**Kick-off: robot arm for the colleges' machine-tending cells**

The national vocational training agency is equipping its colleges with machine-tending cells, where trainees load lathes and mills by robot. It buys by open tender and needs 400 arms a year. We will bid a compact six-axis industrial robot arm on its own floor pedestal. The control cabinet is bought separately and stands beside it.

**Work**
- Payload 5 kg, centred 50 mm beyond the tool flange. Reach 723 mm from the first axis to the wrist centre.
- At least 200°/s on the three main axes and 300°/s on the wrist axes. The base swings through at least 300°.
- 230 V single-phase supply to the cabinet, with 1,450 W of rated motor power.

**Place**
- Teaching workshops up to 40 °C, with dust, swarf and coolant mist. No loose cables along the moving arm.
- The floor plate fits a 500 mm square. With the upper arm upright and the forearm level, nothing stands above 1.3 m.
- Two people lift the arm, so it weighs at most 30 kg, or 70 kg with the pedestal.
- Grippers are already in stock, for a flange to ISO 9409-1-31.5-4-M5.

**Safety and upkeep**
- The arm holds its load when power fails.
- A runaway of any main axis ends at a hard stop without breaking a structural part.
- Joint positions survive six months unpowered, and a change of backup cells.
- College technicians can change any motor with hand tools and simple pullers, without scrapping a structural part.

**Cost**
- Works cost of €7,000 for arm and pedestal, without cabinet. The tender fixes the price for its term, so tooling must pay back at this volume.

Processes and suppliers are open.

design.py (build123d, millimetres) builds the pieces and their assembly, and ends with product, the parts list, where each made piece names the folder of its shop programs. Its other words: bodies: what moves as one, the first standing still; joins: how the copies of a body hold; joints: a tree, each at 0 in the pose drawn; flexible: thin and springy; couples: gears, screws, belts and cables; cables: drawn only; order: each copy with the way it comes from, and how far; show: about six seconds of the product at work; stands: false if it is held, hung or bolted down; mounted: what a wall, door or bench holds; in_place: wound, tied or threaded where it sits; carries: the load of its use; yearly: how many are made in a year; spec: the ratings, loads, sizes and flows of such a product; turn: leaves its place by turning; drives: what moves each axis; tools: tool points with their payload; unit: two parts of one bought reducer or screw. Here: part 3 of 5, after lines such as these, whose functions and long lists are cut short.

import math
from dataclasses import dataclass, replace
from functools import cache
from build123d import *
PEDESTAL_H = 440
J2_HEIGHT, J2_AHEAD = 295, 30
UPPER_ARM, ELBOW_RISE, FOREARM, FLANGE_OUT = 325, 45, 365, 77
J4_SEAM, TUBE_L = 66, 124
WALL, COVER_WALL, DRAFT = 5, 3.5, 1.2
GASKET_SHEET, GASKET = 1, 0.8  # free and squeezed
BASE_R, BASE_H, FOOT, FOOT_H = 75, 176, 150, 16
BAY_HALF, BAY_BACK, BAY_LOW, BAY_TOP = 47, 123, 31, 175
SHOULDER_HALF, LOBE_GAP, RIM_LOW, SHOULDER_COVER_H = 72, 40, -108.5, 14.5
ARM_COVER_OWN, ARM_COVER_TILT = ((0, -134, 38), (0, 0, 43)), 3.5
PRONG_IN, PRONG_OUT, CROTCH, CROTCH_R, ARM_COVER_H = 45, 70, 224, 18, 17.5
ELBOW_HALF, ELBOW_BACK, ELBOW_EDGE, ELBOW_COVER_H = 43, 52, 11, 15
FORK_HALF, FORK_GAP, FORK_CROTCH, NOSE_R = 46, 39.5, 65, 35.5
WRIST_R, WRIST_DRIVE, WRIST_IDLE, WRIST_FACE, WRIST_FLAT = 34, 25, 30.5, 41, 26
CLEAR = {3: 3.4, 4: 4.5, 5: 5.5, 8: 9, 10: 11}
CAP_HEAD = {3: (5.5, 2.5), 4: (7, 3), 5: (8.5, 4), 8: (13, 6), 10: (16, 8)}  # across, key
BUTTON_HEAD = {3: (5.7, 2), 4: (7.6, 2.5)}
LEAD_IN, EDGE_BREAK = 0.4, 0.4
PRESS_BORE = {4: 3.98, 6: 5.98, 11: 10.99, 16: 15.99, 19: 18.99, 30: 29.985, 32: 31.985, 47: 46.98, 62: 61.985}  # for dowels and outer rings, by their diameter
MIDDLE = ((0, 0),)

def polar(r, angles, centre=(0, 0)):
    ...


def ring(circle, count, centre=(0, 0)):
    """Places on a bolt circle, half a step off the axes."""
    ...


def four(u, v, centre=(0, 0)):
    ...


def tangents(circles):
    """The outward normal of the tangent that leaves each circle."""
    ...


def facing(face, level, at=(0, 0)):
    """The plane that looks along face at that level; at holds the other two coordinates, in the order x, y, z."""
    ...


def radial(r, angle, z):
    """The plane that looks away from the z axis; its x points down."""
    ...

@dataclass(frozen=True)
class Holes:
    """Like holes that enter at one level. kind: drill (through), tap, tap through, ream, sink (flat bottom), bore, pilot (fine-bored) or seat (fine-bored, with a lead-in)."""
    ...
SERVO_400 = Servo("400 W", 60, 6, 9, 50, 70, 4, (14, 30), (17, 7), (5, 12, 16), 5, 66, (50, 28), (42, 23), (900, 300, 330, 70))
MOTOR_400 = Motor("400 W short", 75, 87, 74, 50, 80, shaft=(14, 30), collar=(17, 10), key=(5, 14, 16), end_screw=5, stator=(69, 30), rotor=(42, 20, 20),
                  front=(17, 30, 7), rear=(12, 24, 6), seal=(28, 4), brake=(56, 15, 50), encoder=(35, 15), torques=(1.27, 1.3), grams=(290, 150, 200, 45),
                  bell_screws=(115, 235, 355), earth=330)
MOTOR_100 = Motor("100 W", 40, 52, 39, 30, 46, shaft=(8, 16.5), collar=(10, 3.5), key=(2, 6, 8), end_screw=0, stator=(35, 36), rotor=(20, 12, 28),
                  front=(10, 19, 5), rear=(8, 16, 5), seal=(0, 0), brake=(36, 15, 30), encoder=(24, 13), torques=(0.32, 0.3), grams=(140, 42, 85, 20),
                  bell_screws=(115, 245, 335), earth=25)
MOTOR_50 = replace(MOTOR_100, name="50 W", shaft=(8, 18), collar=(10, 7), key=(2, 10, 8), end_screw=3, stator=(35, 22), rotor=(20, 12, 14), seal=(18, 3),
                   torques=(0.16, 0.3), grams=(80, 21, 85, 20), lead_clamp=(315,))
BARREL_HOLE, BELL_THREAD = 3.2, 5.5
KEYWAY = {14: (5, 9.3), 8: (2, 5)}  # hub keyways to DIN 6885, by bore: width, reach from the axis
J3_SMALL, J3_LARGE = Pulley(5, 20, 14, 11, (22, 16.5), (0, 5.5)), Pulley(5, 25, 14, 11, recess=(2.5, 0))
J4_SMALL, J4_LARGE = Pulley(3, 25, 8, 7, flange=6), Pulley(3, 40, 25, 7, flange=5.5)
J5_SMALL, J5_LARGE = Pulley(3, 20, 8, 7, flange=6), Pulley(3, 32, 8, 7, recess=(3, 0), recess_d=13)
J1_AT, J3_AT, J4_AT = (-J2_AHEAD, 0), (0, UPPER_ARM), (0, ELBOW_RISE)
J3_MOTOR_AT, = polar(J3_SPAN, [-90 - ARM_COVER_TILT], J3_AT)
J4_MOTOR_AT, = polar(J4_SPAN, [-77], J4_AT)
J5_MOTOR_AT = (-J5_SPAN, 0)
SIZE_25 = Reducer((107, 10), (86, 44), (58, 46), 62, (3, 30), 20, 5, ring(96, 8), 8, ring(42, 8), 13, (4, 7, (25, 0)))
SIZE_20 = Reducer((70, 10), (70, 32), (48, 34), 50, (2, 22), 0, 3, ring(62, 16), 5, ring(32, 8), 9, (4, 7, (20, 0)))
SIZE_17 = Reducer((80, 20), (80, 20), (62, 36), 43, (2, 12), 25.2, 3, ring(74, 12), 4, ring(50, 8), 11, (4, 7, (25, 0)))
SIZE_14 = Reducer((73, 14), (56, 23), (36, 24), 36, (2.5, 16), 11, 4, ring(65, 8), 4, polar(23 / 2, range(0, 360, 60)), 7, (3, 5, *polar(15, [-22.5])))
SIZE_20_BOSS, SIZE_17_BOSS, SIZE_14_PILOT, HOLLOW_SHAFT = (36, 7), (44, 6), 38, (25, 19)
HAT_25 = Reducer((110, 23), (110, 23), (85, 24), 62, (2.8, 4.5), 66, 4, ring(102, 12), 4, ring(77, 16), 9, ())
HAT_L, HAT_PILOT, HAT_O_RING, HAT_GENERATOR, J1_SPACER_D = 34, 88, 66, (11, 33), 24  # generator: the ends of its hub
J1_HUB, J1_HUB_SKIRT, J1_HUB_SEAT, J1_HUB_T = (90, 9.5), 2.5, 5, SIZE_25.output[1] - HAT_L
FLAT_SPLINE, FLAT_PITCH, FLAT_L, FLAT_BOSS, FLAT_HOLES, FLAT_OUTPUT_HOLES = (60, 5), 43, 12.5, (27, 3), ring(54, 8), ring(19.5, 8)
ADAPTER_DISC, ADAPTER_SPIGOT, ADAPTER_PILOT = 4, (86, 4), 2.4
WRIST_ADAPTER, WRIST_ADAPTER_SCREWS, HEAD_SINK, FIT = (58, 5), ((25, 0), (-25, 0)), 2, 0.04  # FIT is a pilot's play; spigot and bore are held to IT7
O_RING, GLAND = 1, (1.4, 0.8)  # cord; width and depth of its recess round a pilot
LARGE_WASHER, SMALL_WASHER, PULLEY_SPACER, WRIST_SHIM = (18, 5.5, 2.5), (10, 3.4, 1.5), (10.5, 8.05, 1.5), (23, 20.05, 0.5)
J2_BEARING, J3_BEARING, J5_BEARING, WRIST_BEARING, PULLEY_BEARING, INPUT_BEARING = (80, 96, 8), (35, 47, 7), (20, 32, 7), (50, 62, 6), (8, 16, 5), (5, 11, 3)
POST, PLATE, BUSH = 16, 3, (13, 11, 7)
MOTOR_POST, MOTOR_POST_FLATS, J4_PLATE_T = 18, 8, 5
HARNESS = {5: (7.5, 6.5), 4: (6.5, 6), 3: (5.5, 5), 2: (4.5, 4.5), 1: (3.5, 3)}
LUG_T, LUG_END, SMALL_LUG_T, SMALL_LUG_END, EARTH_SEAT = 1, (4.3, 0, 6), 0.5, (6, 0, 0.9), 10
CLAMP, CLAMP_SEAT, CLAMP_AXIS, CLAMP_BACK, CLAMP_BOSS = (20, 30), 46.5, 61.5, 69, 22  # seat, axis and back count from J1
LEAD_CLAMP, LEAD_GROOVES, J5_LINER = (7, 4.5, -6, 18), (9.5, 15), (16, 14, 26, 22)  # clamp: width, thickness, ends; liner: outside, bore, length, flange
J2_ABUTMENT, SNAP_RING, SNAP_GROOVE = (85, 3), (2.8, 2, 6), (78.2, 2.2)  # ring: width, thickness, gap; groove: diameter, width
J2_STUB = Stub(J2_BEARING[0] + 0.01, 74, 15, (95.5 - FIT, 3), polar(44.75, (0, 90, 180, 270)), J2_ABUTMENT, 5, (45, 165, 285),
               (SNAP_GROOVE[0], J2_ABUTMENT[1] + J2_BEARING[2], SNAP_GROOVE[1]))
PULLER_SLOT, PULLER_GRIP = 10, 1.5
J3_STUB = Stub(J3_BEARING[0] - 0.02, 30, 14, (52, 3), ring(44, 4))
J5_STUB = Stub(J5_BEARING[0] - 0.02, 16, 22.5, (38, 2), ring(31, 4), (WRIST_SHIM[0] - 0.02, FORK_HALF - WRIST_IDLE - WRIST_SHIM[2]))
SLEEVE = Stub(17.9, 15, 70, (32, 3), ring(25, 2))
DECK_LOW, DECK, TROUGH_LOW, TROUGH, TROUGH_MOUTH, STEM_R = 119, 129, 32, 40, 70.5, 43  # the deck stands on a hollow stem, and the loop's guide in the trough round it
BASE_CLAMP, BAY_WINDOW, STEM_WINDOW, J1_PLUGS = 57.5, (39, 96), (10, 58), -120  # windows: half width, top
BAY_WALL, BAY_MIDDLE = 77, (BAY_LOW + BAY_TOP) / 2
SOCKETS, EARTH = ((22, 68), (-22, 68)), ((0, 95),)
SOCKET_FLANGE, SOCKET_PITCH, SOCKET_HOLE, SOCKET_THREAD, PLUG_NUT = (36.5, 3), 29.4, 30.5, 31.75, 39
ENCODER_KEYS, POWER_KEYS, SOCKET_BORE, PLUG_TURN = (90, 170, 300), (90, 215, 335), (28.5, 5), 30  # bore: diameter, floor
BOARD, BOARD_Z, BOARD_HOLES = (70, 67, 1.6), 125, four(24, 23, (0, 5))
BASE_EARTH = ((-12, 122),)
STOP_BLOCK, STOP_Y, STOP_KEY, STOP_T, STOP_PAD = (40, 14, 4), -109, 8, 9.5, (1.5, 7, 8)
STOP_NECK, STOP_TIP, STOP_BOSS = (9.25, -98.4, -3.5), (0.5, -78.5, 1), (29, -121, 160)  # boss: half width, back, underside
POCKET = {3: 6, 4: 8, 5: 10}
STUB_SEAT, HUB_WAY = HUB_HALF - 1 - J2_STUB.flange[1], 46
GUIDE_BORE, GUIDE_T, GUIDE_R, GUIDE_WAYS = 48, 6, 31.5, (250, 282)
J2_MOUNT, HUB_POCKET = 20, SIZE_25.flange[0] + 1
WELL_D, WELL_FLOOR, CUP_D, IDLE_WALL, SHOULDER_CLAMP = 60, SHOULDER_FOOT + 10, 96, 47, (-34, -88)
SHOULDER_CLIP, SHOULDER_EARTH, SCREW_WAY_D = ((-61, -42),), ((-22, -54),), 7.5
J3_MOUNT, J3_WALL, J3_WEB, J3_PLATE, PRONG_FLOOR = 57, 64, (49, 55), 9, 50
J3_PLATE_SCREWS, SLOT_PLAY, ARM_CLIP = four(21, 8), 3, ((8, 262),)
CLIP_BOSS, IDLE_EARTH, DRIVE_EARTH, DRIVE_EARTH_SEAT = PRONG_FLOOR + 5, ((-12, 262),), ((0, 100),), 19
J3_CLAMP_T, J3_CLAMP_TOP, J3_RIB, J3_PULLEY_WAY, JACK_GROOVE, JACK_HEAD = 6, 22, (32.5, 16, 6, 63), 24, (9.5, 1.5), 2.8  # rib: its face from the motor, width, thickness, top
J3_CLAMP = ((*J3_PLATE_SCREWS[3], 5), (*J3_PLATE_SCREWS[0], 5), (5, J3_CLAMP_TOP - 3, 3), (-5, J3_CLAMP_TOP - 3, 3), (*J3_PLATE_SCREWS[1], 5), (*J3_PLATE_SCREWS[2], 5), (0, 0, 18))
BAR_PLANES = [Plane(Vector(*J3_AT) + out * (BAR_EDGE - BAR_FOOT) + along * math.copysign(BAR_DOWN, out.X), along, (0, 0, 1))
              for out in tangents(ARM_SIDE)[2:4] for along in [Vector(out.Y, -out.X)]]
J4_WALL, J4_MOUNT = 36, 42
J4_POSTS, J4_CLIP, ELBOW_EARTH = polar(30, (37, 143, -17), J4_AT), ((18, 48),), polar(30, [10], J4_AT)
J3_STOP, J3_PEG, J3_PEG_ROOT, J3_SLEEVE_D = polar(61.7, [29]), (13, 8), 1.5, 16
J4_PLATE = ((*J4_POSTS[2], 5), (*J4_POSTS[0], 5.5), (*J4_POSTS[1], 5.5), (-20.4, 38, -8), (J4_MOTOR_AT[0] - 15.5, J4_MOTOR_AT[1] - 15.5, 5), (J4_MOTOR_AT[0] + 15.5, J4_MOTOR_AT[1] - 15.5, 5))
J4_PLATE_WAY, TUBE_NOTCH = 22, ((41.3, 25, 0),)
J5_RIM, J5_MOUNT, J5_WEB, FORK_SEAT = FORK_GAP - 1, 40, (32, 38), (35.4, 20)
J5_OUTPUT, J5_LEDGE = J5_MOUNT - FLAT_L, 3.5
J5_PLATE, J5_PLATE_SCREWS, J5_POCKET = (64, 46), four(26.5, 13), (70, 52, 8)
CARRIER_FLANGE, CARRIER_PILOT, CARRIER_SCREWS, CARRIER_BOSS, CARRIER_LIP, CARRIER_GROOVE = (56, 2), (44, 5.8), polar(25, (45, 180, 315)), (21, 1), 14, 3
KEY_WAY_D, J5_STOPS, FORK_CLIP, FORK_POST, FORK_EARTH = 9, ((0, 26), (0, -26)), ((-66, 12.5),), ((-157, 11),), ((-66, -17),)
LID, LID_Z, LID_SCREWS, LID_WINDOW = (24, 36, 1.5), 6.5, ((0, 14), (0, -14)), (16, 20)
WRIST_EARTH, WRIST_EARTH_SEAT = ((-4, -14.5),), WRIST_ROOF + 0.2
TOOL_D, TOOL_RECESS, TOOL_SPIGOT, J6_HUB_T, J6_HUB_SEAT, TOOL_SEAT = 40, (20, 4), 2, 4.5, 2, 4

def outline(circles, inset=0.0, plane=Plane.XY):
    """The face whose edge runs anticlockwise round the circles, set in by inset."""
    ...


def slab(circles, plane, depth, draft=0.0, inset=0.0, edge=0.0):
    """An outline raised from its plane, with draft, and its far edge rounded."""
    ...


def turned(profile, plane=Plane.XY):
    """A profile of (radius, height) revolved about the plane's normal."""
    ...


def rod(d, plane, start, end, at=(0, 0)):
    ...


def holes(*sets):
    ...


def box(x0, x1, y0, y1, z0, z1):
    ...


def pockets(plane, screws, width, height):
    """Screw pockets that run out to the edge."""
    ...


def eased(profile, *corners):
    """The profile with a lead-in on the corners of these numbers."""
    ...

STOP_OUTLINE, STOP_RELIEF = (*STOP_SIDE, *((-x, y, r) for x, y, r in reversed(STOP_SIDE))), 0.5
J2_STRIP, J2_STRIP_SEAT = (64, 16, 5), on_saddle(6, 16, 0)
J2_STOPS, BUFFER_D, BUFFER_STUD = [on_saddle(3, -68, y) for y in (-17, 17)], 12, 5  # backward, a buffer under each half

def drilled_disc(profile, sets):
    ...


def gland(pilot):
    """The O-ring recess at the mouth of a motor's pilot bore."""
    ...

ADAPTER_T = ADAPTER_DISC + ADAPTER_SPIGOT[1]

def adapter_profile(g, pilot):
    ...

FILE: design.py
def adapter_holes(g, m, depth, kind):
    return Holes("reducer screws", "-Z", ADAPTER_SPIGOT[1], g.holes, CLEAR[g.screw], ADAPTER_DISC), Holes("motor screws", "-Z", 0, ring(m.circle, 4), m.screw, depth, kind)


J1_ADAPTER_PROFILE, J1_ADAPTER_HOLES = adapter_profile(HAT_25, HAT_PILOT), adapter_holes(HAT_25, SERVO_400, 7.2, "tap")
J2_ADAPTER_PROFILE, J2_ADAPTER_HOLES = adapter_profile(SIZE_25, SIZE_25.spline), adapter_holes(SIZE_25, MOTOR_400, ADAPTER_T, "tap through")


def make_j1_adapter():
    return drilled_disc(J1_ADAPTER_PROFILE, J1_ADAPTER_HOLES)


def make_motor_adapter():
    return drilled_disc(J2_ADAPTER_PROFILE, J2_ADAPTER_HOLES)


J1_HUB_PROFILE = eased(((SIZE_25.bore / 2, 0), (HAT_25.output[0] / 2, 0), (HAT_25.output[0] / 2, -J1_HUB_SKIRT), (J1_HUB[0] / 2, -J1_HUB_SKIRT), (J1_HUB[0] / 2, J1_HUB[1]),
                        ((SIZE_25.output[0] - FIT) / 2, J1_HUB[1]), ((SIZE_25.output[0] - FIT) / 2, J1_HUB_T), (SIZE_25.bore / 2, J1_HUB_T)), 2, 4, 6, 7)
J1_HUB_HOLES = (Holes("screw seats", "+Z", J1_HUB[1], HAT_25.output_holes, POCKET[4], J1_HUB[1] - J1_HUB_SEAT, "sink"),
                Holes("spline screws", "+Z", J1_HUB_SEAT, HAT_25.output_holes, CLEAR[4], J1_HUB_SEAT),
                Holes("shoulder screws", "+Z", J1_HUB_T, SIZE_25.output_holes, SIZE_25.output_screw, J1_HUB_T, "tap through"),
                Holes("dowel", "+Z", J1_HUB_T, SIZE_25.dowel[2:], PRESS_BORE[SIZE_25.dowel[0]], SIZE_25.dowel[1], "ream"))


def make_j1_hub():
    return drilled_disc(J1_HUB_PROFILE, J1_HUB_HOLES)


J1_SPACER_L = HAT_GENERATOR[0] + ADAPTER_T - SERVO_400.collar[1]
J1_SPACER_PROFILE = eased(((SERVO_400.shaft[0] / 2, 0), (J1_SPACER_D / 2, 0), (J1_SPACER_D / 2, J1_SPACER_L), (SERVO_400.shaft[0] / 2, J1_SPACER_L)), 0, 1, 2, 3)


def make_j1_spacer():
    """Carries the wave generator from the motor shaft's collar up to the teeth."""
    with BuildPart() as spacer:
        add(turned(J1_SPACER_PROFILE))
        add(keyway(SERVO_400.shaft[0], 0, J1_SPACER_L), mode=Mode.SUBTRACT)
    return spacer.part


WRIST_ADAPTER_PROFILE = eased((*gland(MOTOR_50.pilot), ((WRIST_ADAPTER[0] - FIT) / 2, 0), ((WRIST_ADAPTER[0] - FIT) / 2, WRIST_ADAPTER[1]), ((SIZE_14_PILOT - FIT) / 2, WRIST_ADAPTER[1]),
                               ((SIZE_14_PILOT - FIT) / 2, WRIST_ADAPTER[1] + ADAPTER_PILOT), (MOTOR_50.pilot / 2, WRIST_ADAPTER[1] + ADAPTER_PILOT)), 0, 3, 6, 7)
WRIST_ADAPTER_HOLES = (Holes("motor screws", "+Z", WRIST_ADAPTER[1], ring(MOTOR_50.circle, 4), MOTOR_50.screw, WRIST_ADAPTER[1], "tap through"),
                       Holes("screw seats", "+Z", WRIST_ADAPTER[1], WRIST_ADAPTER_SCREWS, 6, HEAD_SINK, "sink"),
                       Holes("screws to the wrist", "+Z", WRIST_ADAPTER[1] - HEAD_SINK, WRIST_ADAPTER_SCREWS, CLEAR[3], WRIST_ADAPTER[1] - HEAD_SINK))


def make_j6_adapter():
    with BuildPart() as adapter:
        add(turned(WRIST_ADAPTER_PROFILE))
        add(holes(*WRIST_ADAPTER_HOLES), mode=Mode.SUBTRACT)
    return adapter.part


def housing_profile(m):
    """Bores from the nose down: seal, lip, front bearing, stator on its shoulder, end bell."""
    seat, lip, floor, bore, bell = PRESS_BORE[m.front[1]] / 2, m.front[1] / 2 - 1.5 - 0.5 * bool(m.seal[1]), m.front[2] - m.wall, m.stator[0] / 2 + 0.02, m.back + m.bell
    mouth = ((lip, floor + m.lip), (m.seal[0] / 2, floor + m.lip), (m.seal[0] / 2, m.nose - LEAD_IN), (m.seal[0] / 2 + LEAD_IN, m.nose)) if m.seal[1] else ((lip, m.nose),)
    return eased((((m.pilot - FIT) / 2, m.nose), ((m.pilot - FIT) / 2, 0), (m.corners / 2, 0), (m.corners / 2, -m.flange), (m.barrel / 2, -m.flange), (m.barrel / 2, m.back),
                  (m.stator[0] / 2 + 0.5, m.back), (m.stator[0] / 2 + 0.5, bell), (bore, bell), (bore, m.stator_top), (bore - 1, m.stator_top), (bore - 1, -m.wall),
                  (seat, -m.wall), (seat, floor), (lip, floor), *mouth), 0, 5, 6, 12)


def housing_holes(m):
    return Holes("flange screws", "+Z", 0, ring(m.circle, 4), CLEAR[m.screw], m.flange)


def barrel_screws(m):
    return (*m.bell_screws, m.earth, *m.lead_clamp)


def barrel_holes(m):
    return [radial(m.barrel / 2, angle, m.back + m.bell / 2) for angle in barrel_screws(m)]


def motor_housing(m):
    with BuildPart() as housing:
        add(turned(housing_profile(m)))
        Box(m.frame, m.frame, 200, mode=Mode.INTERSECT)
        add(holes(housing_holes(m)), mode=Mode.SUBTRACT)
        add([rod(BARREL_HOLE, mouth, 1, -m.wall) for mouth in barrel_holes(m)], mode=Mode.SUBTRACT)
    return housing.part


def bell_profile(m):
    """A light press centres it in the housing, and three radial screws hold it; its outer face is z = 0. The rear bearing floats in it on a wave washer."""
    r, seat, top = m.stator[0] / 2 + 0.52, m.rear[1] / 2 + 0.01, m.lip + m.spring + m.rear[2]
    return eased(((seat - 1.5, 0), (r, 0), (r, m.bell), (seat + 1.5, m.bell), (seat + 1.5, top), (seat, top), (seat, m.lip), (seat - 1.5, m.lip)), 2, 5)


def bell_holes(m):
    return Holes("brake screws", "-Z", 0, m.brake_screws, m.screw, m.bell, "tap through"), Holes("stator leads", "-Z", 0, ((m.brake[2] / 2, 0),), 3, m.bell)


def bell_threads(m):
    return [radial(m.stator[0] / 2 + 0.52, angle, m.bell / 2) for angle in barrel_screws(m)]


def end_bell(m):
    with BuildPart() as bell:
        add(turned(bell_profile(m)))
        add(holes(*bell_holes(m)), mode=Mode.SUBTRACT)
        tapped, = holes(Holes("barrel screw", "+Z", 0, MIDDLE, m.screw, BELL_THREAD, "tap"))
        add([mouth * tapped for mouth in bell_threads(m)], mode=Mode.SUBTRACT)
    return bell.part


def stepped(top, *steps):
    """A shaft's profile from its upper end; steps: (diameter, lower end)."""
    levels = [top, *(z for _, z in steps)]
    return eased(((0, top), *((d / 2, z) for (d, low), high in zip(steps, levels) for z in (high, low)), (0, levels[-1])), 1, 2 * len(steps))


def shaft_steps(m):
    """Keyed end, front journal, collar, rotor seat, shoulder, rear journal, and the tail for brake and encoder."""
    return ((m.shaft[0] - 0.02, m.collar[1]), (m.front[0] + 0.005, -m.wall), (m.rotor[1] + 0.8, m.rotor_top), (m.rotor[1] - FIT, m.rotor_top - m.rotor[2]),
            (m.rear[0] + 2, m.rear_seat + m.rear[2]), (m.rear[0] + 0.005, m.rear_seat), (m.rear[0] - 0.02, m.tail))


def key_slot(bore, start, end):
    """A milled key slot on the +x side of a shaft."""
    width, reach = KEYWAY[bore]
    return slab(((0, start, width / 2), (0, end, width / 2)), Plane.YZ.offset(reach - width - 0.2), width)


def end_threads(m):
    front = [Holes("end screw", "+Z", m.shaft[1], MIDDLE, m.end_screw, 2.5 * m.end_screw, "tap")] if m.end_screw else []
    return Holes("encoder screw", "-Z", m.tail, MIDDLE, m.screw, 8, "tap"), *front


def motor_shaft(m):
    with BuildPart() as shaft:
        add(turned(stepped(m.shaft[1], *shaft_steps(m))))
        add(key_slot(m.shaft[0], m.key[1], sum(m.key[1:])), mode=Mode.SUBTRACT)
        add(box(m.rear[0] / 2 - m.flat, 10, -10, 10, m.tail, m.back), mode=Mode.SUBTRACT)
        add(holes(*end_threads(m)), mode=Mode.SUBTRACT)
    return shaft.part


def make_j2_motor_housing():
    return motor_housing(MOTOR_400)


def make_belt_motor_housing():
    return motor_housing(MOTOR_100)


def make_j6_motor_housing():
    return motor_housing(MOTOR_50)


def make_large_end_bell():
    return end_bell(MOTOR_400)


def make_small_end_bell():
    return end_bell(MOTOR_50)


def make_j2_motor_shaft():
    return motor_shaft(MOTOR_400)

def make_belt_motor_shaft():
    return motor_shaft(MOTOR_100)


def make_j6_motor_shaft():
    return motor_shaft(MOTOR_50)


J3_PLATE_HOLES = (Holes("motor pilot", "-Z", 0, MIDDLE, SERVO_400.pilot, 3, "seat"), Holes("pulley way", "-Z", 3, MIDDLE, J3_PULLEY_WAY, J3_PLATE - 2.5, "bore"),
                  Holes("motor screws", "+Z", J3_PLATE, ring(SERVO_400.circle, 4), SERVO_400.screw, J3_PLATE, "tap through"),
                  Holes("clamp screws", "+Z", J3_PLATE, J3_PLATE_SCREWS, 4, J3_PLATE, "tap through"))


def make_j3_motor_plate():
    with BuildPart() as plate:
        with BuildSketch():
            RectangleRounded(SERVO_400.frame, SERVO_400.frame, SERVO_400.corner)
        extrude(amount=J3_PLATE)
        for each in J3_PLATE_HOLES:
            add(holes(each), mode=Mode.SUBTRACT)
    return plate.part


J3_CLAMP_HOLES = (Holes("clamp screws", "+Z", J3_CLAMP_T, J3_PLATE_SCREWS, CLEAR[4], J3_CLAMP_T),)
JACK_THREAD = Holes("jack screw", "+Y", J3_CLAMP_TOP, ((0, J3_CLAMP_T / 2),), 4, J3_CLAMP_TOP - J3_PULLEY_WAY / 2 + 2, "tap")


def make_j3_clamp_plate():
    with BuildPart() as plate:
        with BuildSketch():
            add(outline(J3_CLAMP))
            Circle(J3_PULLEY_WAY / 2, mode=Mode.SUBTRACT)
        extrude(amount=J3_CLAMP_T)
        add(holes(*J3_CLAMP_HOLES, JACK_THREAD), mode=Mode.SUBTRACT)
    return plate.part


def motor_taps(at, thick=PLATE):
    return Holes("motor screws", "+Z", thick, ring(MOTOR_100.circle, 4, at), MOTOR_100.screw, thick, "tap through")


J4_PLATE_HOLES = (motor_taps(J4_MOTOR_AT, J4_PLATE_T), Holes("clip screw", "+Z", J4_PLATE_T, J4_CLIP, 3, J4_PLATE_T, "tap through"))


def make_j4_motor_plate():
    with BuildPart() as plate:
        with BuildSketch():
            add(outline(J4_PLATE))
            with Locations(J4_MOTOR_AT):
                Circle(MOTOR_100.pilot / 2 + 0.2, mode=Mode.SUBTRACT)
            with Locations(J4_AT):
                Circle(J4_PLATE_WAY / 2, mode=Mode.SUBTRACT)
            with Locations(*J4_POSTS):
                SlotCenterToCenter(SLOT_PLAY / 2, CLEAR[4], rotation=90, mode=Mode.SUBTRACT)
        extrude(amount=J4_PLATE_T)
        add(holes(*J4_PLATE_HOLES), mode=Mode.SUBTRACT)
    return plate.part


def make_j5_motor_plate():
    with BuildPart() as plate:
        with BuildSketch():
            RectangleRounded(*J5_PLATE, 6)
            Circle(MOTOR_100.pilot / 2 + 0.2, mode=Mode.SUBTRACT)
            with Locations(*J5_PLATE_SCREWS):
                SlotCenterToCenter(SLOT_PLAY / 2, CLEAR[3], mode=Mode.SUBTRACT)
        extrude(amount=PLATE)
        add(holes(motor_taps((0, 0))), mode=Mode.SUBTRACT)
    return plate.part


def stub_profile(s):
    root = ((s.d / 2, -s.shoulder[1]), (s.shoulder[0] / 2, -s.shoulder[1]), (s.shoulder[0] / 2, 0)) if s.shoulder else ((s.d / 2, 0),)
    return eased(((s.flange[0] / 2, s.flange[1]), (s.bore / 2 + s.mouth, s.flange[1]), (s.bore / 2, s.flange[1] - s.mouth), (s.bore / 2, -s.length), (s.d / 2, -s.length),
                  *root, (s.flange[0] / 2, 0)), 0, 3, 4)


def stub_holes(s):
    return Holes("flange screws", "+Z", s.flange[1], s.holes, CLEAR[s.screw], s.flange[1])


def puller_slots(s):
    """They end under the inner ring's face, so that the shoulder stays closed all round."""
    return [(*polar(s.d / 2 + PULLER_GRIP - PULLER_SLOT / 2, [angle])[0], angle + 180) for angle in s.slots]


J2_STUB_SEATS = Holes("screw seats", "-Z", -J2_STUB.shoulder[1], J2_STUB.holes, POCKET[3], J2_STUB.shoulder[1], "sink")


def stub(s, *seats):
    with BuildPart() as part:
        add(turned(stub_profile(s)))
        if s.groove:
            across, start, width = s.groove
            with Locations((0, 0, -start - width)):
                add(washer(s.d + 1, across, width), mode=Mode.SUBTRACT)
        for cutter in holes(stub_holes(s), *seats) + pockets(Plane.XY, puller_slots(s), PULLER_SLOT, -s.length):
            add(cutter, mode=Mode.SUBTRACT)
    return part.part


def make_j2_stub():
    return stub(J2_STUB, J2_STUB_SEATS)


def make_j2_snap_ring():
    width, thick, gap = SNAP_RING
    with BuildPart() as snap_ring:
        with BuildSketch():
            Circle(SNAP_GROOVE[0] / 2 + width)
            Circle(SNAP_GROOVE[0] / 2, mode=Mode.SUBTRACT)
            Rectangle(gap, SNAP_GROOVE[0], align=(Align.CENTER, Align.MAX), mode=Mode.SUBTRACT)
        extrude(amount=thick)
    return snap_ring.part


def make_j3_stub():
    return stub(J3_STUB)


def make_j5_stub():
    return stub(J5_STUB)


def make_cable_sleeve():
    return stub(SLEEVE)


def make_harness_guide():
    """A rubber ring in the mouth of the J2 stub: each harness is pushed in through a neck, and is then held clear of the steel."""
    with BuildPart() as guide:
        with BuildSketch():
            Circle(J2_STUB.bore / 2 + 0.3)
            Circle(GUIDE_BORE / 2, mode=Mode.SUBTRACT)
            for angle, d in zip(GUIDE_WAYS, HARNESS[5]):
                with PolarLocations(GUIDE_R, 1, angle):
                    SlotCenterToCenter(GUIDE_T, d, rotation=90, mode=Mode.SUBTRACT)
                    Rectangle(10, d - 3, align=(Align.MAX, Align.CENTER), mode=Mode.SUBTRACT)
        extrude(amount=GUIDE_T)
    return guide.part


CARRIER_SEAT = PRESS_BORE[PULLEY_BEARING[1]] / 2
CARRIER_PROFILE = eased(((CARRIER_LIP / 2, -CARRIER_BOSS[1]), (CARRIER_BOSS[0] / 2, -CARRIER_BOSS[1]), (CARRIER_BOSS[0] / 2, 0), (CARRIER_FLANGE[0] / 2, 0), (CARRIER_FLANGE[0] / 2, CARRIER_FLANGE[1]),
                         ((CARRIER_PILOT[0] - 0.02) / 2, CARRIER_FLANGE[1]), ((CARRIER_PILOT[0] - 0.02) / 2, CARRIER_PILOT[1]), (CARRIER_SEAT, CARRIER_PILOT[1]),
                         (CARRIER_SEAT, 0), (CARRIER_LIP / 2, 0)), 6, 7)
CARRIER_HOLES = (Holes("flange screws", "-Z", 0, CARRIER_SCREWS, CLEAR[3], CARRIER_FLANGE[1]),)
CARRIER_NOTCHES = tuple((x, y, math.degrees(math.atan2(y, x))) for x, y in FLAT_HOLES)  # for the heads of the reducer's screws


def make_j5_bearing_carrier():
    with BuildPart() as carrier:
        add(turned(CARRIER_PROFILE))
        with Locations((0, 0, CARRIER_GROOVE)):
            add(washer(CARRIER_PILOT[0] + 1, CARRIER_PILOT[0] - 2 * GLAND[1], GLAND[0]), mode=Mode.SUBTRACT)
        add(holes(*CARRIER_HOLES), mode=Mode.SUBTRACT)
        add(pockets(Plane.XY, CARRIER_NOTCHES, POCKET[3], CARRIER_FLANGE[1]), mode=Mode.SUBTRACT)
    return carrier.part


# In the J5 ring and the input shaft, z = 0 is the outer face of the circular spline.
RING_SEAT, RING_FLOOR = PRESS_BORE[WRIST_BEARING[1]] / 2, FLAT_SPLINE[1] + J5_LEDGE
RING_ENDS = (J5_MOUNT - J5_RIM + 0.2, RING_FLOOR + WRIST_BEARING[2])
RING_PROFILE = eased(((FLAT_SPLINE[0] / 2, RING_ENDS[0]), *((WRIST_R, z) for z in RING_ENDS), (RING_SEAT, RING_ENDS[1]), (RING_SEAT, RING_FLOOR), (RING_SEAT - 1.5, RING_FLOOR),
                      (RING_SEAT - 1.5, RING_FLOOR - 0.4), (CARRIER_PILOT[0] / 2, RING_FLOOR - 0.4), *((r, FLAT_SPLINE[1] + z) for r, z in gland(CARRIER_PILOT[0])),
                      (FLAT_SPLINE[0] / 2, FLAT_SPLINE[1])), 0, 1, 2, 3)
RING_HOLES = (Holes("reducer screws", "+Z", RING_FLOOR, FLAT_HOLES, 3, J5_LEDGE, "tap through"),)


def make_j5_ring():
    with BuildPart() as housing:
        add(turned(RING_PROFILE))
        add(holes(*RING_HOLES), mode=Mode.SUBTRACT)
    return housing.part


J5_PULLEY, J5_SHAFT, J5_KEY = 16, 12.7, (-12.7, 5)
INPUT_STEPS = ((INPUT_BEARING[0] - 0.01, FLAT_L - INPUT_BEARING[2] - 0.1), (6.5, FLAT_SPLINE[1] + 1.5), (11, FLAT_SPLINE[1]), (J5_LARGE.bore + 0.02, -1),
               (PULLEY_BEARING[0] + 0.005, -1 - PULLEY_BEARING[2]), (J5_LARGE.bore - 0.02, -J5_SHAFT))
INPUT_THREAD = Holes("end screw", "-Z", -J5_SHAFT, MIDDLE, 3, 7.5, "tap")


def make_j5_input_shaft():
    """Runs in the carrier and in the flexspline's bore; the wave generator is pressed on between, against the collar."""
    with BuildPart() as shaft:
        add(turned(stepped(FLAT_L, *INPUT_STEPS)))
        add(key_slot(J5_LARGE.bore, -J5_SHAFT - 1, sum(J5_KEY)), mode=Mode.SUBTRACT)
        add(holes(INPUT_THREAD), mode=Mode.SUBTRACT)
    return shaft.part


def washer(d, bore, thick):
    with BuildPart() as part:
        Cylinder(d / 2, thick, align=(Align.CENTER, Align.CENTER, Align.MIN))
        Hole(bore / 2)
    return part.part


def make_large_retainer():
    return washer(*LARGE_WASHER)


def make_small_retainer():
    return washer(*SMALL_WASHER)


def keyway(bore, start, end):
    width, reach = KEYWAY[bore]
    return box(0, reach, -width / 2, width / 2, start, end)


def pulley_profile(p):
    """The turned blank."""
    (hub_d, hub), (low, high), rim, bore, recess = p.hub, p.recess, round(p.r + 2), p.bore / 2, p.recess_d / 2
    return (*(((bore, low), (recess, low), (recess, 0)) if low else ((bore, LEAD_IN), (bore + LEAD_IN, 0))), *(((hub_d / 2, 0), (hub_d / 2, hub)) if hub else ()),
            (rim, hub), (rim, hub + p.flange), (p.r + 0.1, hub + p.flange), (p.r + 0.1, p.length),
            *(((recess, p.length), (recess, p.length - high), (bore, p.length - high)) if high else ((bore + LEAD_IN, p.length), (bore, p.length - LEAD_IN))))


def pulley(p):
    with BuildPart() as wheel:
        add(turned(pulley_profile(p)))
        teeth = [(*tuple(Vector(x, y).rotate(Axis.Z, 360 * k / p.teeth))[:2], r) for k in range(p.teeth) for x, y, r in p.gap]
        with BuildSketch(Plane.XY.offset(p.length)):
            Circle(p.r + 1)
            add(outline(teeth), mode=Mode.SUBTRACT)
        extrude(amount=-p.width, mode=Mode.SUBTRACT)
        if p.bore in KEYWAY:
            add(keyway(p.bore, 0, p.length), mode=Mode.SUBTRACT)
        if not any(p.recess):  # M3 set screw
            add(rod(3, facing("+Y", 0, (0, p.flange / 2)), 0, p.r + 3), mode=Mode.SUBTRACT)
    return wheel.part


def make_j3_motor_pulley():
    return pulley(J3_SMALL)


def make_j3_reducer_pulley():
    return pulley(J3_LARGE)


def make_j4_motor_pulley():
    return pulley(J4_SMALL)


def make_j4_reducer_pulley():
    return pulley(J4_LARGE)


def make_j5_motor_pulley():
    return pulley(J5_SMALL)


def make_j5_reducer_pulley():
    return pulley(J5_LARGE)


# ================================================================ bought units
PLAY = 0.03  # running room a side within bought units


def make_stator(m):
    journal, rotor = m.collar[0] / 2 + PLAY, m.frame / 4 + 0.4
    with BuildPart() as stator:
        with BuildSketch():
            RectangleRounded(m.frame, m.frame, m.corner)
            with Locations(*ring(m.circle, 4)):
                Circle(CLEAR[m.screw] / 2, mode=Mode.SUBTRACT)
        extrude(amount=-m.flange)
        with BuildSketch():
            Circle(m.circle / 2 - m.screw)
            Rectangle(m.frame - 2, m.frame - 2, mode=Mode.INTERSECT)
        extrude(amount=-m.stator)
        add(rod(m.pilot - FIT, Plane.XY, 0, 2.5))
        add(turned(((0, 3), (journal, 3), (journal, -8), (rotor, -8), (rotor, 6 - m.stator), (journal, 6 - m.stator), (journal, -m.stator), (0, -m.stator))), mode=Mode.SUBTRACT)
    return stator.part


def key_seat(bore, start, length):
    width, reach = KEYWAY[bore]
    return box(reach - width - 0.2, reach, -width / 2, width / 2, start, start + length)


def make_rotor(m):
    (d, length), (collar, step), magnet, tail = m.shaft, m.collar, m.frame / 4, -m.stator - m.brake[1] - m.encoder[1] / 2
    with BuildPart() as rotor:
        add(turned(eased(((0, length), (d / 2 - 0.01, length), (d / 2 - 0.01, step), (collar / 2, step), (collar / 2, -8.05), (magnet, -8.05), (magnet, 6.05 - m.stator),
                          (collar / 2, 6.05 - m.stator), (collar / 2, tail), (0, tail)), 1)))
        add(key_seat(d, *m.key[1:]), mode=Mode.SUBTRACT)
        add(rod(m.end_screw, Plane.XY, length, length - 2.5 * m.end_screw - 0.5), mode=Mode.SUBTRACT)
    return rotor.part


def plugged_can(d, length, bore, depth, m):
    """A round case behind the stator, with a keyed plug in its socket."""
    with BuildPart() as can:
        Cylinder(d / 2, length, align=(Align.CENTER, Align.CENTER, Align.MAX))
        chamfer(can.edges().sort_by(Axis.Z)[0], 1)
        with Locations((m.frame / 2 - 4, 0, -length / 2)):
            Box(7, m.frame / 4, length / 2)
            Box(5, m.frame / 4 + 2, length / 5)
        add(rod(bore, Plane.XY, 0, -depth), mode=Mode.SUBTRACT)
    return can.part


def make_brake(m):
    return plugged_can(*m.brake, m.collar[0] + 0.4, m.brake[1], m)


def make_encoder(m):
    return plugged_can(*m.encoder, m.collar[0] + 0.4, m.encoder[1] / 2 + 1, replace(m, frame=m.frame - 4))


def make_kit_stator(m):
    return washer(m.stator[0], m.rotor[0] + 0.8, m.stator[1])


def socket_of(m, brake):
    """Middle of the keyed socket on a short motor's brake, which also takes the stator's leads, or on its encoder."""
    return (m.brake[0] / 2 - 1, 0, 5 - m.brake[1]) if brake else (m.encoder[0] / 2 + 1, 0, -m.tether - 2.5)


def turning_room(m, length, disc, grow):
    """The outline of a hub with its disc, inside a brake or an encoder."""
    hub, rim = m.rear[0] / 2 + 2 + grow, disc / 2 + grow
    return turned(((0, grow - 0.3), (hub, grow - 0.3), (hub, grow - 3), (rim, grow - 3), (rim, -5 - grow), (hub, -5 - grow), (hub, 0.3 - length - grow), (0, 0.3 - length - grow)))


def flatted_hub(m, length, disc, floor=0):
    with BuildPart() as hub:
        add(turning_room(m, length, disc, 0.3 - PLAY))
        with BuildSketch():
            Circle(m.rear[0] / 2)
            split(bisect_by=Plane.YZ.offset(m.rear[0] / 2 - m.flat + 0.01), keep=Keep.BOTTOM)
        extrude(amount=floor - length, mode=Mode.SUBTRACT)
        Hole(CLEAR[m.screw] / 2)
    return hub.part


def make_slim_brake(m):
    d, length, circle = m.brake
    with BuildPart() as brake:
        add(rod(d, Plane.XY, 0, -length))
        add(box(circle / 2 - 1.5, d, -1.5, 1.5, -length, 0), mode=Mode.SUBTRACT)  # groove for the leads
        with Locations(socket_of(m, True)):
            Box(7, 9, 6)
        add([turning_room(m, length, circle - 6, 0.3), *(rod(CLEAR[m.screw], Plane.XY, 0, -length, at) for at in m.brake_screws)], mode=Mode.SUBTRACT)
    return brake.part


def make_brake_disc(m):
    return flatted_hub(m, m.brake[1], m.brake[2] - 6)


def make_hollow_encoder(m):
    d, length = m.encoder
    with BuildPart() as encoder:
        add([rod(m.brake[0], Plane.XY, 0, -m.tether), rod(d, Plane.XY, 0, -length)])
        chamfer(encoder.edges().sort_by(Axis.Z)[0], 1)
        with Locations(socket_of(m, False)):
            Box(7, 9, 4)
        Hole(POCKET[m.screw] / 2 + 0.25)  # for the hub's screw and its key
        add([turning_room(m, m.encoder_hub, d - 6, 0.3), *(rod(CLEAR[m.screw], Plane.XY, 0, -m.tether, at) for at in m.brake_screws)], mode=Mode.SUBTRACT)
    return encoder.part


def make_encoder_disc(m):
    """A central screw clamps its floor on the shaft's end, without play: 0.8 N m of grip against 0.01 of drag."""
    return flatted_hub(m, m.encoder_hub, m.encoder[0] - 6, m.hub_floor)


def make_shaft_seal(m):
    return washer(m.seal[0] + 0.2, m.collar[0] + 2 * PLAY, m.seal[1])


def make_wave_washer(m):
    return washer(m.rear[1] - 0.2, m.rear[1] - 3.5, m.spring)


def make_flat_spline():
    with BuildPart() as spline:
        add(washer(FLAT_SPLINE[0] - 0.02, FLAT_PITCH, FLAT_SPLINE[1]))
        chamfer(spline.edges().filter_by(GeomType.CIRCLE).group_by(SortBy.RADIUS)[-1], 0.3)
        with Locations(*FLAT_HOLES):
            Hole(CLEAR[3] / 2)
    return spline.part


def make_flat_flexspline():
    r, boss, bore, low = FLAT_PITCH / 2 - 0.1, (FLAT_BOSS[0] - 0.02) / 2, PRESS_BORE[INPUT_BEARING[1]] / 2, FLAT_L - FLAT_BOSS[1]
    with BuildPart() as cup:
        add(turned(((r, 0.3), (r, low + 0.5), (boss, low + 0.5), (boss, FLAT_L), (bore, FLAT_L), (bore, low), (r - 0.5, low), (r - 0.5, 0.3))))
        with Locations(*FLAT_OUTPUT_HOLES):
            Hole(CLEAR[4] / 2)
    return cup.part


def make_flat_wave_generator():
    with BuildPart() as plug:
        add([rod(FLAT_PITCH - 1.3, Plane.XY, 0.3, FLAT_SPLINE[1]), rod(PULLEY_SPACER[0], Plane.XY, -1, 1)])
        Hole(J5_LARGE.bore / 2)
    return plug.part


def roller_track(g, grow=0.0):
    """The output ring's outline, with the vee of its crossed rollers."""
    r, low, top = g.output[0] / 2 + grow, g.cup[1] - grow, g.body[1]
    middle, vee = (g.cup[1] + top - seal_height(g)) / 2, (top - g.cup[1]) / 5
    return ((0, low), (r, low), (r, middle - vee), (r + vee, middle), (r, middle + vee), (r, g.output[1]), (0, g.output[1]))


def seal_height(g):
    return (g.body[1] - g.cup[1]) / 4


def make_lip_seal(g):
    r, top, low = g.output[0] / 2, g.body[1], g.body[1] - seal_height(g)
    return turned(((r, low), (r + 2.5, low), (r + 2.5, top), (r + 0.5, top), (r, top - 0.5)))


def make_reducer_housing(g):
    with BuildPart() as housing:
        for d, end in (g.flange, g.body):
            add(rod(d - FIT, Plane.XY, 0, end))
        if g in (SIZE_20, SIZE_17):  # boss with the input shaft's ball bearing
            (d, length), shaft = (SIZE_20_BOSS, 17) if g is SIZE_20 else (SIZE_17_BOSS, HOLLOW_SHAFT[0])
            add(rod(d - FIT, Plane.XY, -length, 0))
            add(rod(shaft + 2 * PLAY, Plane.XY, -length, 5), mode=Mode.SUBTRACT)
            add(rod(shaft + 6 + 2 * PLAY, Plane.XY, 1.95 - length, -0.95), mode=Mode.SUBTRACT)
        else:
            add(rod(max(g.spline, SIZE_14_PILOT), Plane.XY, 0, g.cup[0]), mode=Mode.SUBTRACT)
        if g in (SIZE_25, SIZE_14):  # O-ring recess in the mounting face
            add(rod(max(g.spline, SIZE_14_PILOT) + 2 * GLAND[0], Plane.XY, 0, GLAND[1]), mode=Mode.SUBTRACT)
        add(rod(g.spline, Plane.XY, g.cup[0] - 0.5, g.cup[1]), mode=Mode.SUBTRACT)
        add(turned(roller_track(g, PLAY)), mode=Mode.SUBTRACT)
        add(rod(g.output[0] + 5, Plane.XY, g.body[1] - seal_height(g), g.body[1]), mode=Mode.SUBTRACT)
        tapped = g is SIZE_20
        add([rod(g.screw if tapped else CLEAR[g.screw], Plane.XY, 0, 3 * g.screw if tapped else g.flange[1], at) for at in g.holes], mode=Mode.SUBTRACT)
    return housing.part


def make_reducer_output(g):
    with BuildPart() as output:
        add(turned(roller_track(g, -0.01)))
        if g.bore:
            Hole(g.bore / 2)
        add([rod(g.output_screw, Plane.XY, g.output[1], g.output[1] - g.output_thread, at) for at in g.output_holes], mode=Mode.SUBTRACT)
        add(rod(g.dowel[0] - 0.02, Plane.XY, g.output[1], g.output[1] - g.dowel[1], g.dowel[2]), mode=Mode.SUBTRACT)
    return output.part


def make_flexspline(g):
    r, (low, top), hole = g.spline / 2 - 0.1, g.cup, max(g.bore, 10) / 2
    return turned(((r, low), (r, top + 0.01), (hole, top + 0.01), (hole, top - 0.5), (r - 0.5, top - 0.5), (r - 0.5, low)))


def make_hat_flexspline():
    """With the bearing's outer ring on its brim."""
    g, r, brim = HAT_25, HAT_25.spline / 2 - 0.1, HAT_25.cup[0]
    with BuildPart() as hat:
        add(turned((*gland(HAT_PILOT), (g.flange[0] / 2, 0), (g.flange[0] / 2, g.flange[1]), (g.output[0] / 2, g.flange[1]), (g.output[0] / 2, brim), (HAT_PILOT / 2, brim))))
        add(turned(roller_track(g, PLAY)), mode=Mode.SUBTRACT)
        add(rod(g.output[0] + 5, Plane.XY, g.body[1] - seal_height(g), g.body[1]), mode=Mode.SUBTRACT)
        add(turned(((r - 0.5, brim), (HAT_PILOT / 2, brim), (HAT_PILOT / 2, brim + 0.5), (r, brim + 0.5), (r, HAT_L - 0.5), (r - 0.5, HAT_L - 0.5))))
        with Locations(*g.holes):
            Hole(CLEAR[g.screw] / 2)
    return hat.part


def make_hat_inner_ring():
    with BuildPart() as inner:
        add(turned(roller_track(HAT_25, -0.01)))
        Hole(HAT_25.bore / 2)
    return inner.part


def make_hat_spline():
    g = HAT_25
    with BuildPart() as spline:
        add(turned(eased(((g.spline / 2, g.output[1]), ((g.output[0] - FIT) / 2, g.output[1]), ((g.output[0] - FIT) / 2, HAT_L), (g.spline / 2, HAT_L)), 2)))
        with Locations((0, 0, HAT_L - GLAND[1])):
            add(washer(HAT_O_RING + 2 * GLAND[0], HAT_O_RING, GLAND[1]), mode=Mode.SUBTRACT)
        add([rod(g.output_screw, Plane.XY, HAT_L, HAT_L - g.output_thread, at) for at in g.output_holes], mode=Mode.SUBTRACT)
    return spline.part


def make_hat_wave_generator():
    bore = SERVO_400.shaft[0]
    with BuildPart() as plug:
        add([rod(HAT_25.spline - 1.3, Plane.XY, HAT_25.output[1], HAT_GENERATOR[1]), rod(1.9 * bore, Plane.XY, *HAT_GENERATOR)])
        Hole(bore / 2)
        add(keyway(bore, *HAT_GENERATOR), mode=Mode.SUBTRACT)
    return plug.part


J3_SHAFT, J4_SHAFT, J3_KEY = (8, 17.5), 20.5, (-17, 8)  # input shafts: collar and end behind the mounting face


def hub_span(m, adapter):
    """Where a wave generator's hub lies in its reducer: from the motor shaft's collar to just past its end."""
    return m.collar[1] - adapter, m.shaft[1] - adapter + 0.5


def make_wave_generator(g, m=None):
    with BuildPart() as plug:
        add(rod(g.spline - 1.3, Plane.XY, g.cup[0], g.cup[0] + 0.15 * g.spline))
        if m:
            span = hub_span(m, ADAPTER_T if g is SIZE_25 else WRIST_ADAPTER[1])
            add(rod(1.9 * m.shaft[0], Plane.XY, *span))
            Hole(m.shaft[0] / 2)
            add(keyway(m.shaft[0], *span), mode=Mode.SUBTRACT)
        if g is SIZE_20:
            add([rod(17, Plane.XY, -J3_SHAFT[0], 3), rod(23, Plane.XY, 2 - SIZE_20_BOSS[1], -1), rod(J3_LARGE.bore - 0.02, Plane.XY, -J3_SHAFT[1], 0)])
            add([key_seat(J3_LARGE.bore, *J3_KEY), rod(5, Plane.XY, -J3_SHAFT[1], 13 - J3_SHAFT[1])], mode=Mode.SUBTRACT)
        if g is SIZE_17:
            add([rod(HOLLOW_SHAFT[0] - 0.02, Plane.XY, -J4_SHAFT, g.output[1] - 1), rod(HOLLOW_SHAFT[0] + 6, Plane.XY, 2 - SIZE_17_BOSS[1], -1)])
            Hole(HOLLOW_SHAFT[1] / 2)
            add(box(-6, 6, HOLLOW_SHAFT[0] / 2 - 0.5, 15, -J4_SHAFT, -7), mode=Mode.SUBTRACT)  # flat for the set screw
    return plug.part


def make_key(width, length):
    with BuildPart() as key:
        Box(width, width, length, align=(Align.MAX, Align.CENTER, Align.MIN))
    return key.part


def make_belt(small, large, span, width):
    wheels = ((0, 0, large.r), (span, 0, small.r))
    with BuildPart() as belt:
        with BuildSketch():
            add(outline(wheels, -0.35 * small.pitch))
            add(outline(wheels, -0.02), mode=Mode.SUBTRACT)
        extrude(amount=width / 2, both=True)
    return belt.part


def ball_track(bore, outside, width, play):
    r, ball = bore / 2 + 0.16 * (outside - bore) + play, 0.16 * (outside - bore)
    return ((r, 0), (r, 0.25 * width), (r + ball, 0.4 * width), (r + ball, 0.6 * width), (r, 0.75 * width), (r, width))


def make_inner_ring(bore, outside, width):
    return turned(((bore / 2, width), (bore / 2, 0), *ball_track(bore, outside, width, 0)))


def make_outer_ring(bore, outside, width):
    return turned(((outside / 2, width), (outside / 2, 0), *ball_track(bore, outside, width, PLAY)))


def make_o_ring(bore):
    with BuildPart() as seal:
        Torus((bore + O_RING) / 2, O_RING / 2)
    return seal.part


def make_dowel(d, length):
    return turned(eased(((0, 0), (d / 2, 0), (d / 2, length), (0, length)), 1, 2))


def make_grease_cap():
    r = SIZE_25.bore / 2 + 0.35
    return turned(((0, 0), (r, 0), (r, -4), (r - 1.5, -4), (r - 1.5, -1.5), (0, -1.5)))


def make_blanking_plug():
    r = KEY_WAY_D / 2 + 0.2
    return turned(((0, 1), (r + 0.8, 1), (r + 0.8, 0), (r, 0), (r, -WALL - 0.8), (r + 0.4, -WALL - 1), (r - 0.8, -WALL - 2.5), (0, -WALL - 2.5)))


def make_hole_plug(d):
    return turned(eased(((0, 1), (d / 2 + 0.8, 1), (d / 2 + 0.8, 0), (d / 2 + 0.2, 0), (d / 2 + 0.2, -5), (0, -5)), 4))


def make_cable_bush():
    outside, bore, length = BUSH
    r, flange, mouth = outside / 2 + 0.03, outside / 2 + 1, 0.5
    with BuildPart() as bush:
        revolve(outline(((bore / 2 + 2 * mouth, 0, 2 * mouth), (flange, -1, 0), (flange, 0, 0), (r, 0, 0), (r, length, 0), (bore / 2 + mouth, length - mouth, mouth)), plane=Plane.XZ), Axis.Z)
    return bush.part


def make_earth_lug():
    with BuildPart() as lug:
        add(washer(9.6, 4.3, LUG_T))
        add(box(4, 4.6, -1.3, 1.3, 0, LUG_END[2]))
    return lug.part


def make_small_earth_lug():
    with BuildPart() as lug:
        add(washer(6, 3.2, SMALL_LUG_T))
        add(box(2.5, 4, -1, 1, 0.2, SMALL_LUG_T))
        add(box(3.2, SMALL_LUG_END[0], -1, 1, 0.2, 2 * SMALL_LUG_END[2] - 0.2))
    return lug.part


def make_j5_liner():
    (outside, bore, length, flange), flare = J5_LINER, 0.6
    r, low = outside / 2 + 0.03, 1 - length
    with BuildPart() as liner:
        revolve(outline(((bore / 2 + flare, low + flare, flare), (r, low, 0), (r, 0, 0), (flange / 2, 0, 0), (flange / 2, 1, 0), (bore / 2 + 1.5, -0.5, 1.5)), plane=Plane.XZ), Axis.Z)
    return liner.part


def make_j3_buffer():
    return washer(J3_SLEEVE_D, J3_PEG[0] - 0.6, J3_PEG[1] - J3_PEG_ROOT)


def make_jack_screw():
    with BuildPart() as screw:
        with BuildSketch():
            RegularPolygon(3.5, 6, major_radius=False)
        extrude(amount=JACK_HEAD)
        add(turned(eased(((0, 0), (2, 0), (2, -16), (0, -16)), 2)))
    return screw.part


def make_nut():
    with BuildPart() as nut:
        with BuildSketch():
            RegularPolygon(3.5, 6, major_radius=False)
            Circle(2, mode=Mode.SUBTRACT)
        extrude(amount=3.2)
    return nut.part


def make_buffer(height):
    return turned(eased(((0, height), (BUFFER_D / 2, height), (BUFFER_D / 2, 0), (2, 0), (2, -BUFFER_STUD), (0, -BUFFER_STUD)), 1))


def make_j1_buffer():
    with BuildPart() as pad:
        Box(*STOP_PAD, align=(Align.MIN, Align.CENTER, Align.CENTER))
    return pad.part


def make_j2_buffer():
    with BuildPart() as strip:
        Box(*J2_STRIP, align=(Align.CENTER, Align.CENTER, Align.MIN))
    return strip.part


def make_post(screw, across, length=POST):
    with BuildPart() as post:
        with BuildSketch():
            RegularPolygon(across / 2, 6, major_radius=False)
        extrude(amount=length)
        add(rod(screw, Plane.XY, -5.5, 0))
        add(rod(screw, Plane.XY, length - 10, length), mode=Mode.SUBTRACT)
    return post.part


CLIP_BORES, CLIP_T = (11, 6.3, 15), 1


def make_clip(bore):
    """P-clip: the screw on the origin, the harness along y."""
    reach = bore / 2 + 4.75
    with BuildPart() as clip:
        with BuildSketch(Plane.XZ):
            with Locations((reach / 2 - 2, CLIP_T / 2)):
                Rectangle(reach + 4, CLIP_T)
            with Locations((reach, bore / 2 + CLIP_T + 0.1)):
                Circle(bore / 2 + 0.8)
                Circle(bore / 2, mode=Mode.SUBTRACT)
        extrude(amount=4, both=True)
        Hole(CLEAR[3] / 2)
    return clip.part


def shell_keys(angles, width, start, end):
    return [Rot(0, 0, a) * box(SOCKET_BORE[0] / 2 - width / 2, SOCKET_BORE[0] / 2 + 1, -width / 2, width / 2, start, end) for a in angles]


def make_socket(keys):
    with BuildPart() as socket:
        with BuildSketch():
            RectangleRounded(SOCKET_FLANGE[0], SOCKET_FLANGE[0], 3)
            with Locations(*four(SOCKET_PITCH / 2, SOCKET_PITCH / 2)):
                Circle(CLEAR[3] / 2, mode=Mode.SUBTRACT)
        extrude(amount=SOCKET_FLANGE[1])
        add([rod(SOCKET_THREAD, Plane.XY, 0, 17), rod(SOCKET_HOLE - 1, Plane.XY, -14, 0)])
        add(rod(SOCKET_BORE[0], Plane.XY, SOCKET_BORE[1], 17), mode=Mode.SUBTRACT)
        add(shell_keys(keys, 2.4, SOCKET_BORE[1], 17))
    return socket.part


PLUG_L = 92


def make_plug(keys):
    """Keyed nose, coupling nut, back shell, cable clamp and rubber boot; z = 0 is the panel."""
    bore, nut = SOCKET_THREAD / 2, PLUG_NUT / 2
    with BuildPart() as plug:
        add(turned(((bore, 7), (nut - 1, 7), (nut, 8), (nut, 21), (nut - 1, 22), (15, 22), (15, 26), (16.5, 27), (16.5, 34), (14.5, 35), (14.5, 40), (16, 41), (16, 48), (13, 50), (13, 61),
                    (10, 61), (9.5, 84), (10.5, 84), (10.5, 89), (8.5, PLUG_L), (0, PLUG_L), (0, 17), (bore, 17))))
        add(rod(SOCKET_BORE[0] - 0.2, Plane.XY, SOCKET_BORE[1] + 0.2, 17))
        add(shell_keys([a - PLUG_TURN for a in keys], 2.7, 0, 17), mode=Mode.SUBTRACT)
        with Locations((0, 0, 14.5)), PolarLocations(nut + 0.4, 18):
            Cylinder(1.2, 10, mode=Mode.SUBTRACT)
        with Locations((0, 0, 56)):
            Box(9, 42, 8)
        with Locations((0, 17, 56), (0, -17, 56)):
            Cylinder(2.7, 15, rotation=(0, 90, 0))
    return plug.part


def thread_of(size):
    return [int(n) for n in size.split("M")[1].split("x")]


@cache
def make_screw(size):
    d, length = thread_of(size)
    (across, key), r = (BUTTON_HEAD if "7380" in size else CAP_HEAD)[d], d / 2
    if "4026" in size:
        head, key = ((0, 0),), r
    elif "7380" in size:
        head = ((across / 2, 0), (across / 2, 0.08 * d), (0.45 * across, 0.25 * d), (0.25 * across, 0.55 * d), (0, 0.55 * d))
    else:
        head = ((across / 2, 0), (across / 2, 0.9 * d), (0.45 * across, d), (0, d))
    with BuildPart() as screw:
        add(turned(((0, -length), (0.38 * d, -length), (r, 0.12 * d - length), (r, 0), *head)))
        with BuildSketch(Plane.XY.offset(head[-1][1])):
            RegularPolygon(key / 2, 6, major_radius=False)
        extrude(amount=-0.4 * d, mode=Mode.SUBTRACT)
    return screw.part


# ================================================================ where everything stands
def on(frame, face, level, at=(0, 0)):
    return frame * facing(face, level, at).location


def up(z):
    return Pos(0, 0, z)


OVER = Rot(0, 180, 0)
BASE = up(PEDESTAL_H)
SHOULDER = BASE * Pos(J2_AHEAD, 0, J2_HEIGHT)
ELBOW = SHOULDER * up(UPPER_ARM)
TUBE, WRIST = ELBOW * Pos(J4_SEAM, 0, ELBOW_RISE), ELBOW * Pos(FOREARM, 0, ELBOW_RISE)
J1, J2, J3 = on(BASE, "+Z", DECK + ADAPTER_DISC), on(SHOULDER, "-Y", -J2_MOUNT), on(ELBOW, "+Y", -J3_MOUNT)
J4, J5, J6 = on(ELBOW, "+X", J4_MOUNT, J4_AT), on(WRIST, "+Y", -J5_MOUNT), on(WRIST, "-Z", -WRIST_FACE)
M1, M2, M6 = J1 * up(-ADAPTER_T) * Rot(0, 0, J1_PLUGS), J2 * up(-ADAPTER_T) * Rot(0, 0, 180), J6 * up(-WRIST_ADAPTER[1])
M3 = on(SHOULDER, "-Y", J3_PLATE - J3_WEB[0], J3_MOTOR_AT) * Rot(0, 0, 90)
M4 = on(ELBOW, "+X", J4_WALL - MOTOR_POST - J4_PLATE_T, J4_MOTOR_AT)
M5 = on(WRIST, "-Y", -J5_WEB[1], J5_MOTOR_AT) * Rot(0, 0, 180)
J3_DRIVER, J3_DRIVEN = M3 * up(SERVO_400.collar[1]), J3 * up(-J3_SHAFT[0] - J3_LARGE.length)
J4_DRIVER, J4_DRIVEN = M4 * up(MOTOR_100.collar[1]), J4 * up(-7) * OVER
J5_DRIVER, J5_DRIVEN = M5 * up(MOTOR_100.collar[1]), J5 * up(-J5_PULLEY)

CARRIER, TOOL, PANEL = on(WRIST, "+Y", -FORK_HALF), J6 * up(SIZE_14.output[1] + J6_HUB_T), on(BASE, "-Y", -BAY_BACK - GASKET)
SHOULDER_RIGHT, SHOULDER_LEFT = on(SHOULDER, "-Y", -SHOULDER_HALF), on(SHOULDER, "-Y", SHOULDER_HALF) * OVER
ARM_RIGHT, ARM_LEFT = on(ELBOW, "-Y", -PRONG_OUT) * Rot(0, 0, -ARM_COVER_TILT), on(ELBOW, "-Y", PRONG_OUT) * Rot(0, 0, -ARM_COVER_TILT) * OVER
FORK_RIGHT, FORK_LEFT, ELBOW_END = on(WRIST, "-Y", -FORK_HALF), on(WRIST, "+Y", FORK_HALF), on(ELBOW, "+X", -ELBOW_BACK) * OVER
WRIST_LID, BOARD_PLACE = on(WRIST, "+X", WRIST_FLAT, (0, LID_Z)), on(BASE, "-Y", -BAY_WALL - POST, (0, BOARD_Z))
RETAINERS = (J1 * up(HAT_GENERATOR[1]), *(m * up(SERVO_400.shaft[1] + 0.5) for m in (M2, M3)), J3_DRIVEN * up(J3_LARGE.recess[0]) * OVER)
J6_RETAINER, J5_RETAINER = M6 * up(MOTOR_50.shaft[1] + 0.5), J5_DRIVEN * up(J5_LARGE.recess[0]) * OVER
SHORT_MOTORS = {2: (MOTOR_400, M2), 4: (MOTOR_100, M4), 5: (MOTOR_100, M5), 6: (MOTOR_50, M6)}
BACKS = {k: place * up(m.back) for k, (m, place) in SHORT_MOTORS.items()}
J2_IDLE = on(SHOULDER, "-Y", STUB_SEAT + J2_STUB.flange[1])
CLIP_POST = on(WRIST, "+Y", WALL - FORK_HALF, FORK_POST[0])
LARGE_CLIP, J3_CLAMP_PLACE = on(SHOULDER, "+Y", IDLE_WALL + 1, SHOULDER_CLIP[0]), on(SHOULDER, "-Y", -J3_WEB[1], J3_MOTOR_AT)
LOOP_CLAMPS = (on(BASE, "-Y", -CLAMP_AXIS, (0, BASE_CLAMP)), on(SHOULDER, "+Y", CLAMP_AXIS, SHOULDER_CLAMP) * Rot(0, 0, -90))
STOP_BARS = [on(SHOULDER, "-Y", y) * plane.location * turn for y, turn in ((-PRONG_IN, Location()), (PRONG_IN, OVER)) for plane in BAR_PLANES]
CLIPS = (on(SHOULDER, "+Y", CLIP_BOSS, ARM_CLIP[0]), on(ELBOW, "-X", J4_WALL - MOTOR_POST - J4_PLATE_T, J4_CLIP[0]), CLIP_POST * up(POST) * Rot(0, 0, 90))
LUGS = (PANEL * Pos(*EARTH[0]) * OVER * Rot(0, 0, -90), on(BASE, "-Y", -BAY_WALL, BASE_EARTH[0]) * Rot(0, 0, -90), on(SHOULDER, "+Y", IDLE_WALL, SHOULDER_EARTH[0]) * Rot(0, 0, 90),
        on(SHOULDER, "+Y", -DRIVE_EARTH_SEAT, *DRIVE_EARTH) * Rot(0, 0, 90), on(SHOULDER, "+Y", CLIP_BOSS, *IDLE_EARTH) * Rot(0, 0, 90),
        on(ELBOW, "-X", J4_WALL, *ELBOW_EARTH), on(WRIST, "+Y", FORK_HALF, *FORK_EARTH) * Rot(0, 0, 180))
WRIST_CLIP = on(WRIST, "+Y", FORK_HALF, FORK_CLIP[0]) * Rot(0, 0, -90)


def on_barrel(k, angle, lift=0.0):
    m = SHORT_MOTORS[k][0]
    return BACKS[k] * radial(m.barrel / 2 + lift, angle, m.bell / 2).location


SMALL_LUGS = (*(on_barrel(k, m.earth) for k, (m, _) in SHORT_MOTORS.items()), on(WRIST, "-Z", WRIST_EARTH_SEAT, *WRIST_EARTH))


def stop_pad(way):
    """On a flank of the J1 stop's finger, next to its tip."""
    (x, y, r), out = STOP_TIP, tangents(STOP_OUTLINE)[2]
    at = Vector(x, y) + out * r + Vector(out.Y, -out.X) * STOP_PAD[1] / 2
    return BASE * Plane((way * at.X, at.Y, BASE_H + (STOP_T + STOP_RELIEF) / 2), (way * out.X, out.Y, 0), (0, 0, 1)).location


def output_dowel(frame, g):
    return frame * Pos(*g.dowel[2], g.output[1] - g.dowel[1])


def key_place(shaft, bore, start):
    return shaft * Pos(KEYWAY[bore][1] - 0.2, 0, start)


def belt_place(driver, small, driven, large):
    a, b = (driven * up(large.middle)).position, (driver * up(small.middle)).position
    return Plane(a, b - a, driven.z_axis.direction).location


def spread(frame, z, places=MIDDLE, turn=Location()):
    return [frame * Pos(*at[:2], z) * turn for at in places]


def cover_screws(frame, c, hand=1):
    return spread(frame, GASKET + c.seat, [(hand * x, z) for x, z, _ in c.screws])


def set_screw(frame, p, r, length=3):
    return [on(frame, "+Y", r + length, (0, p.flange / 2))]
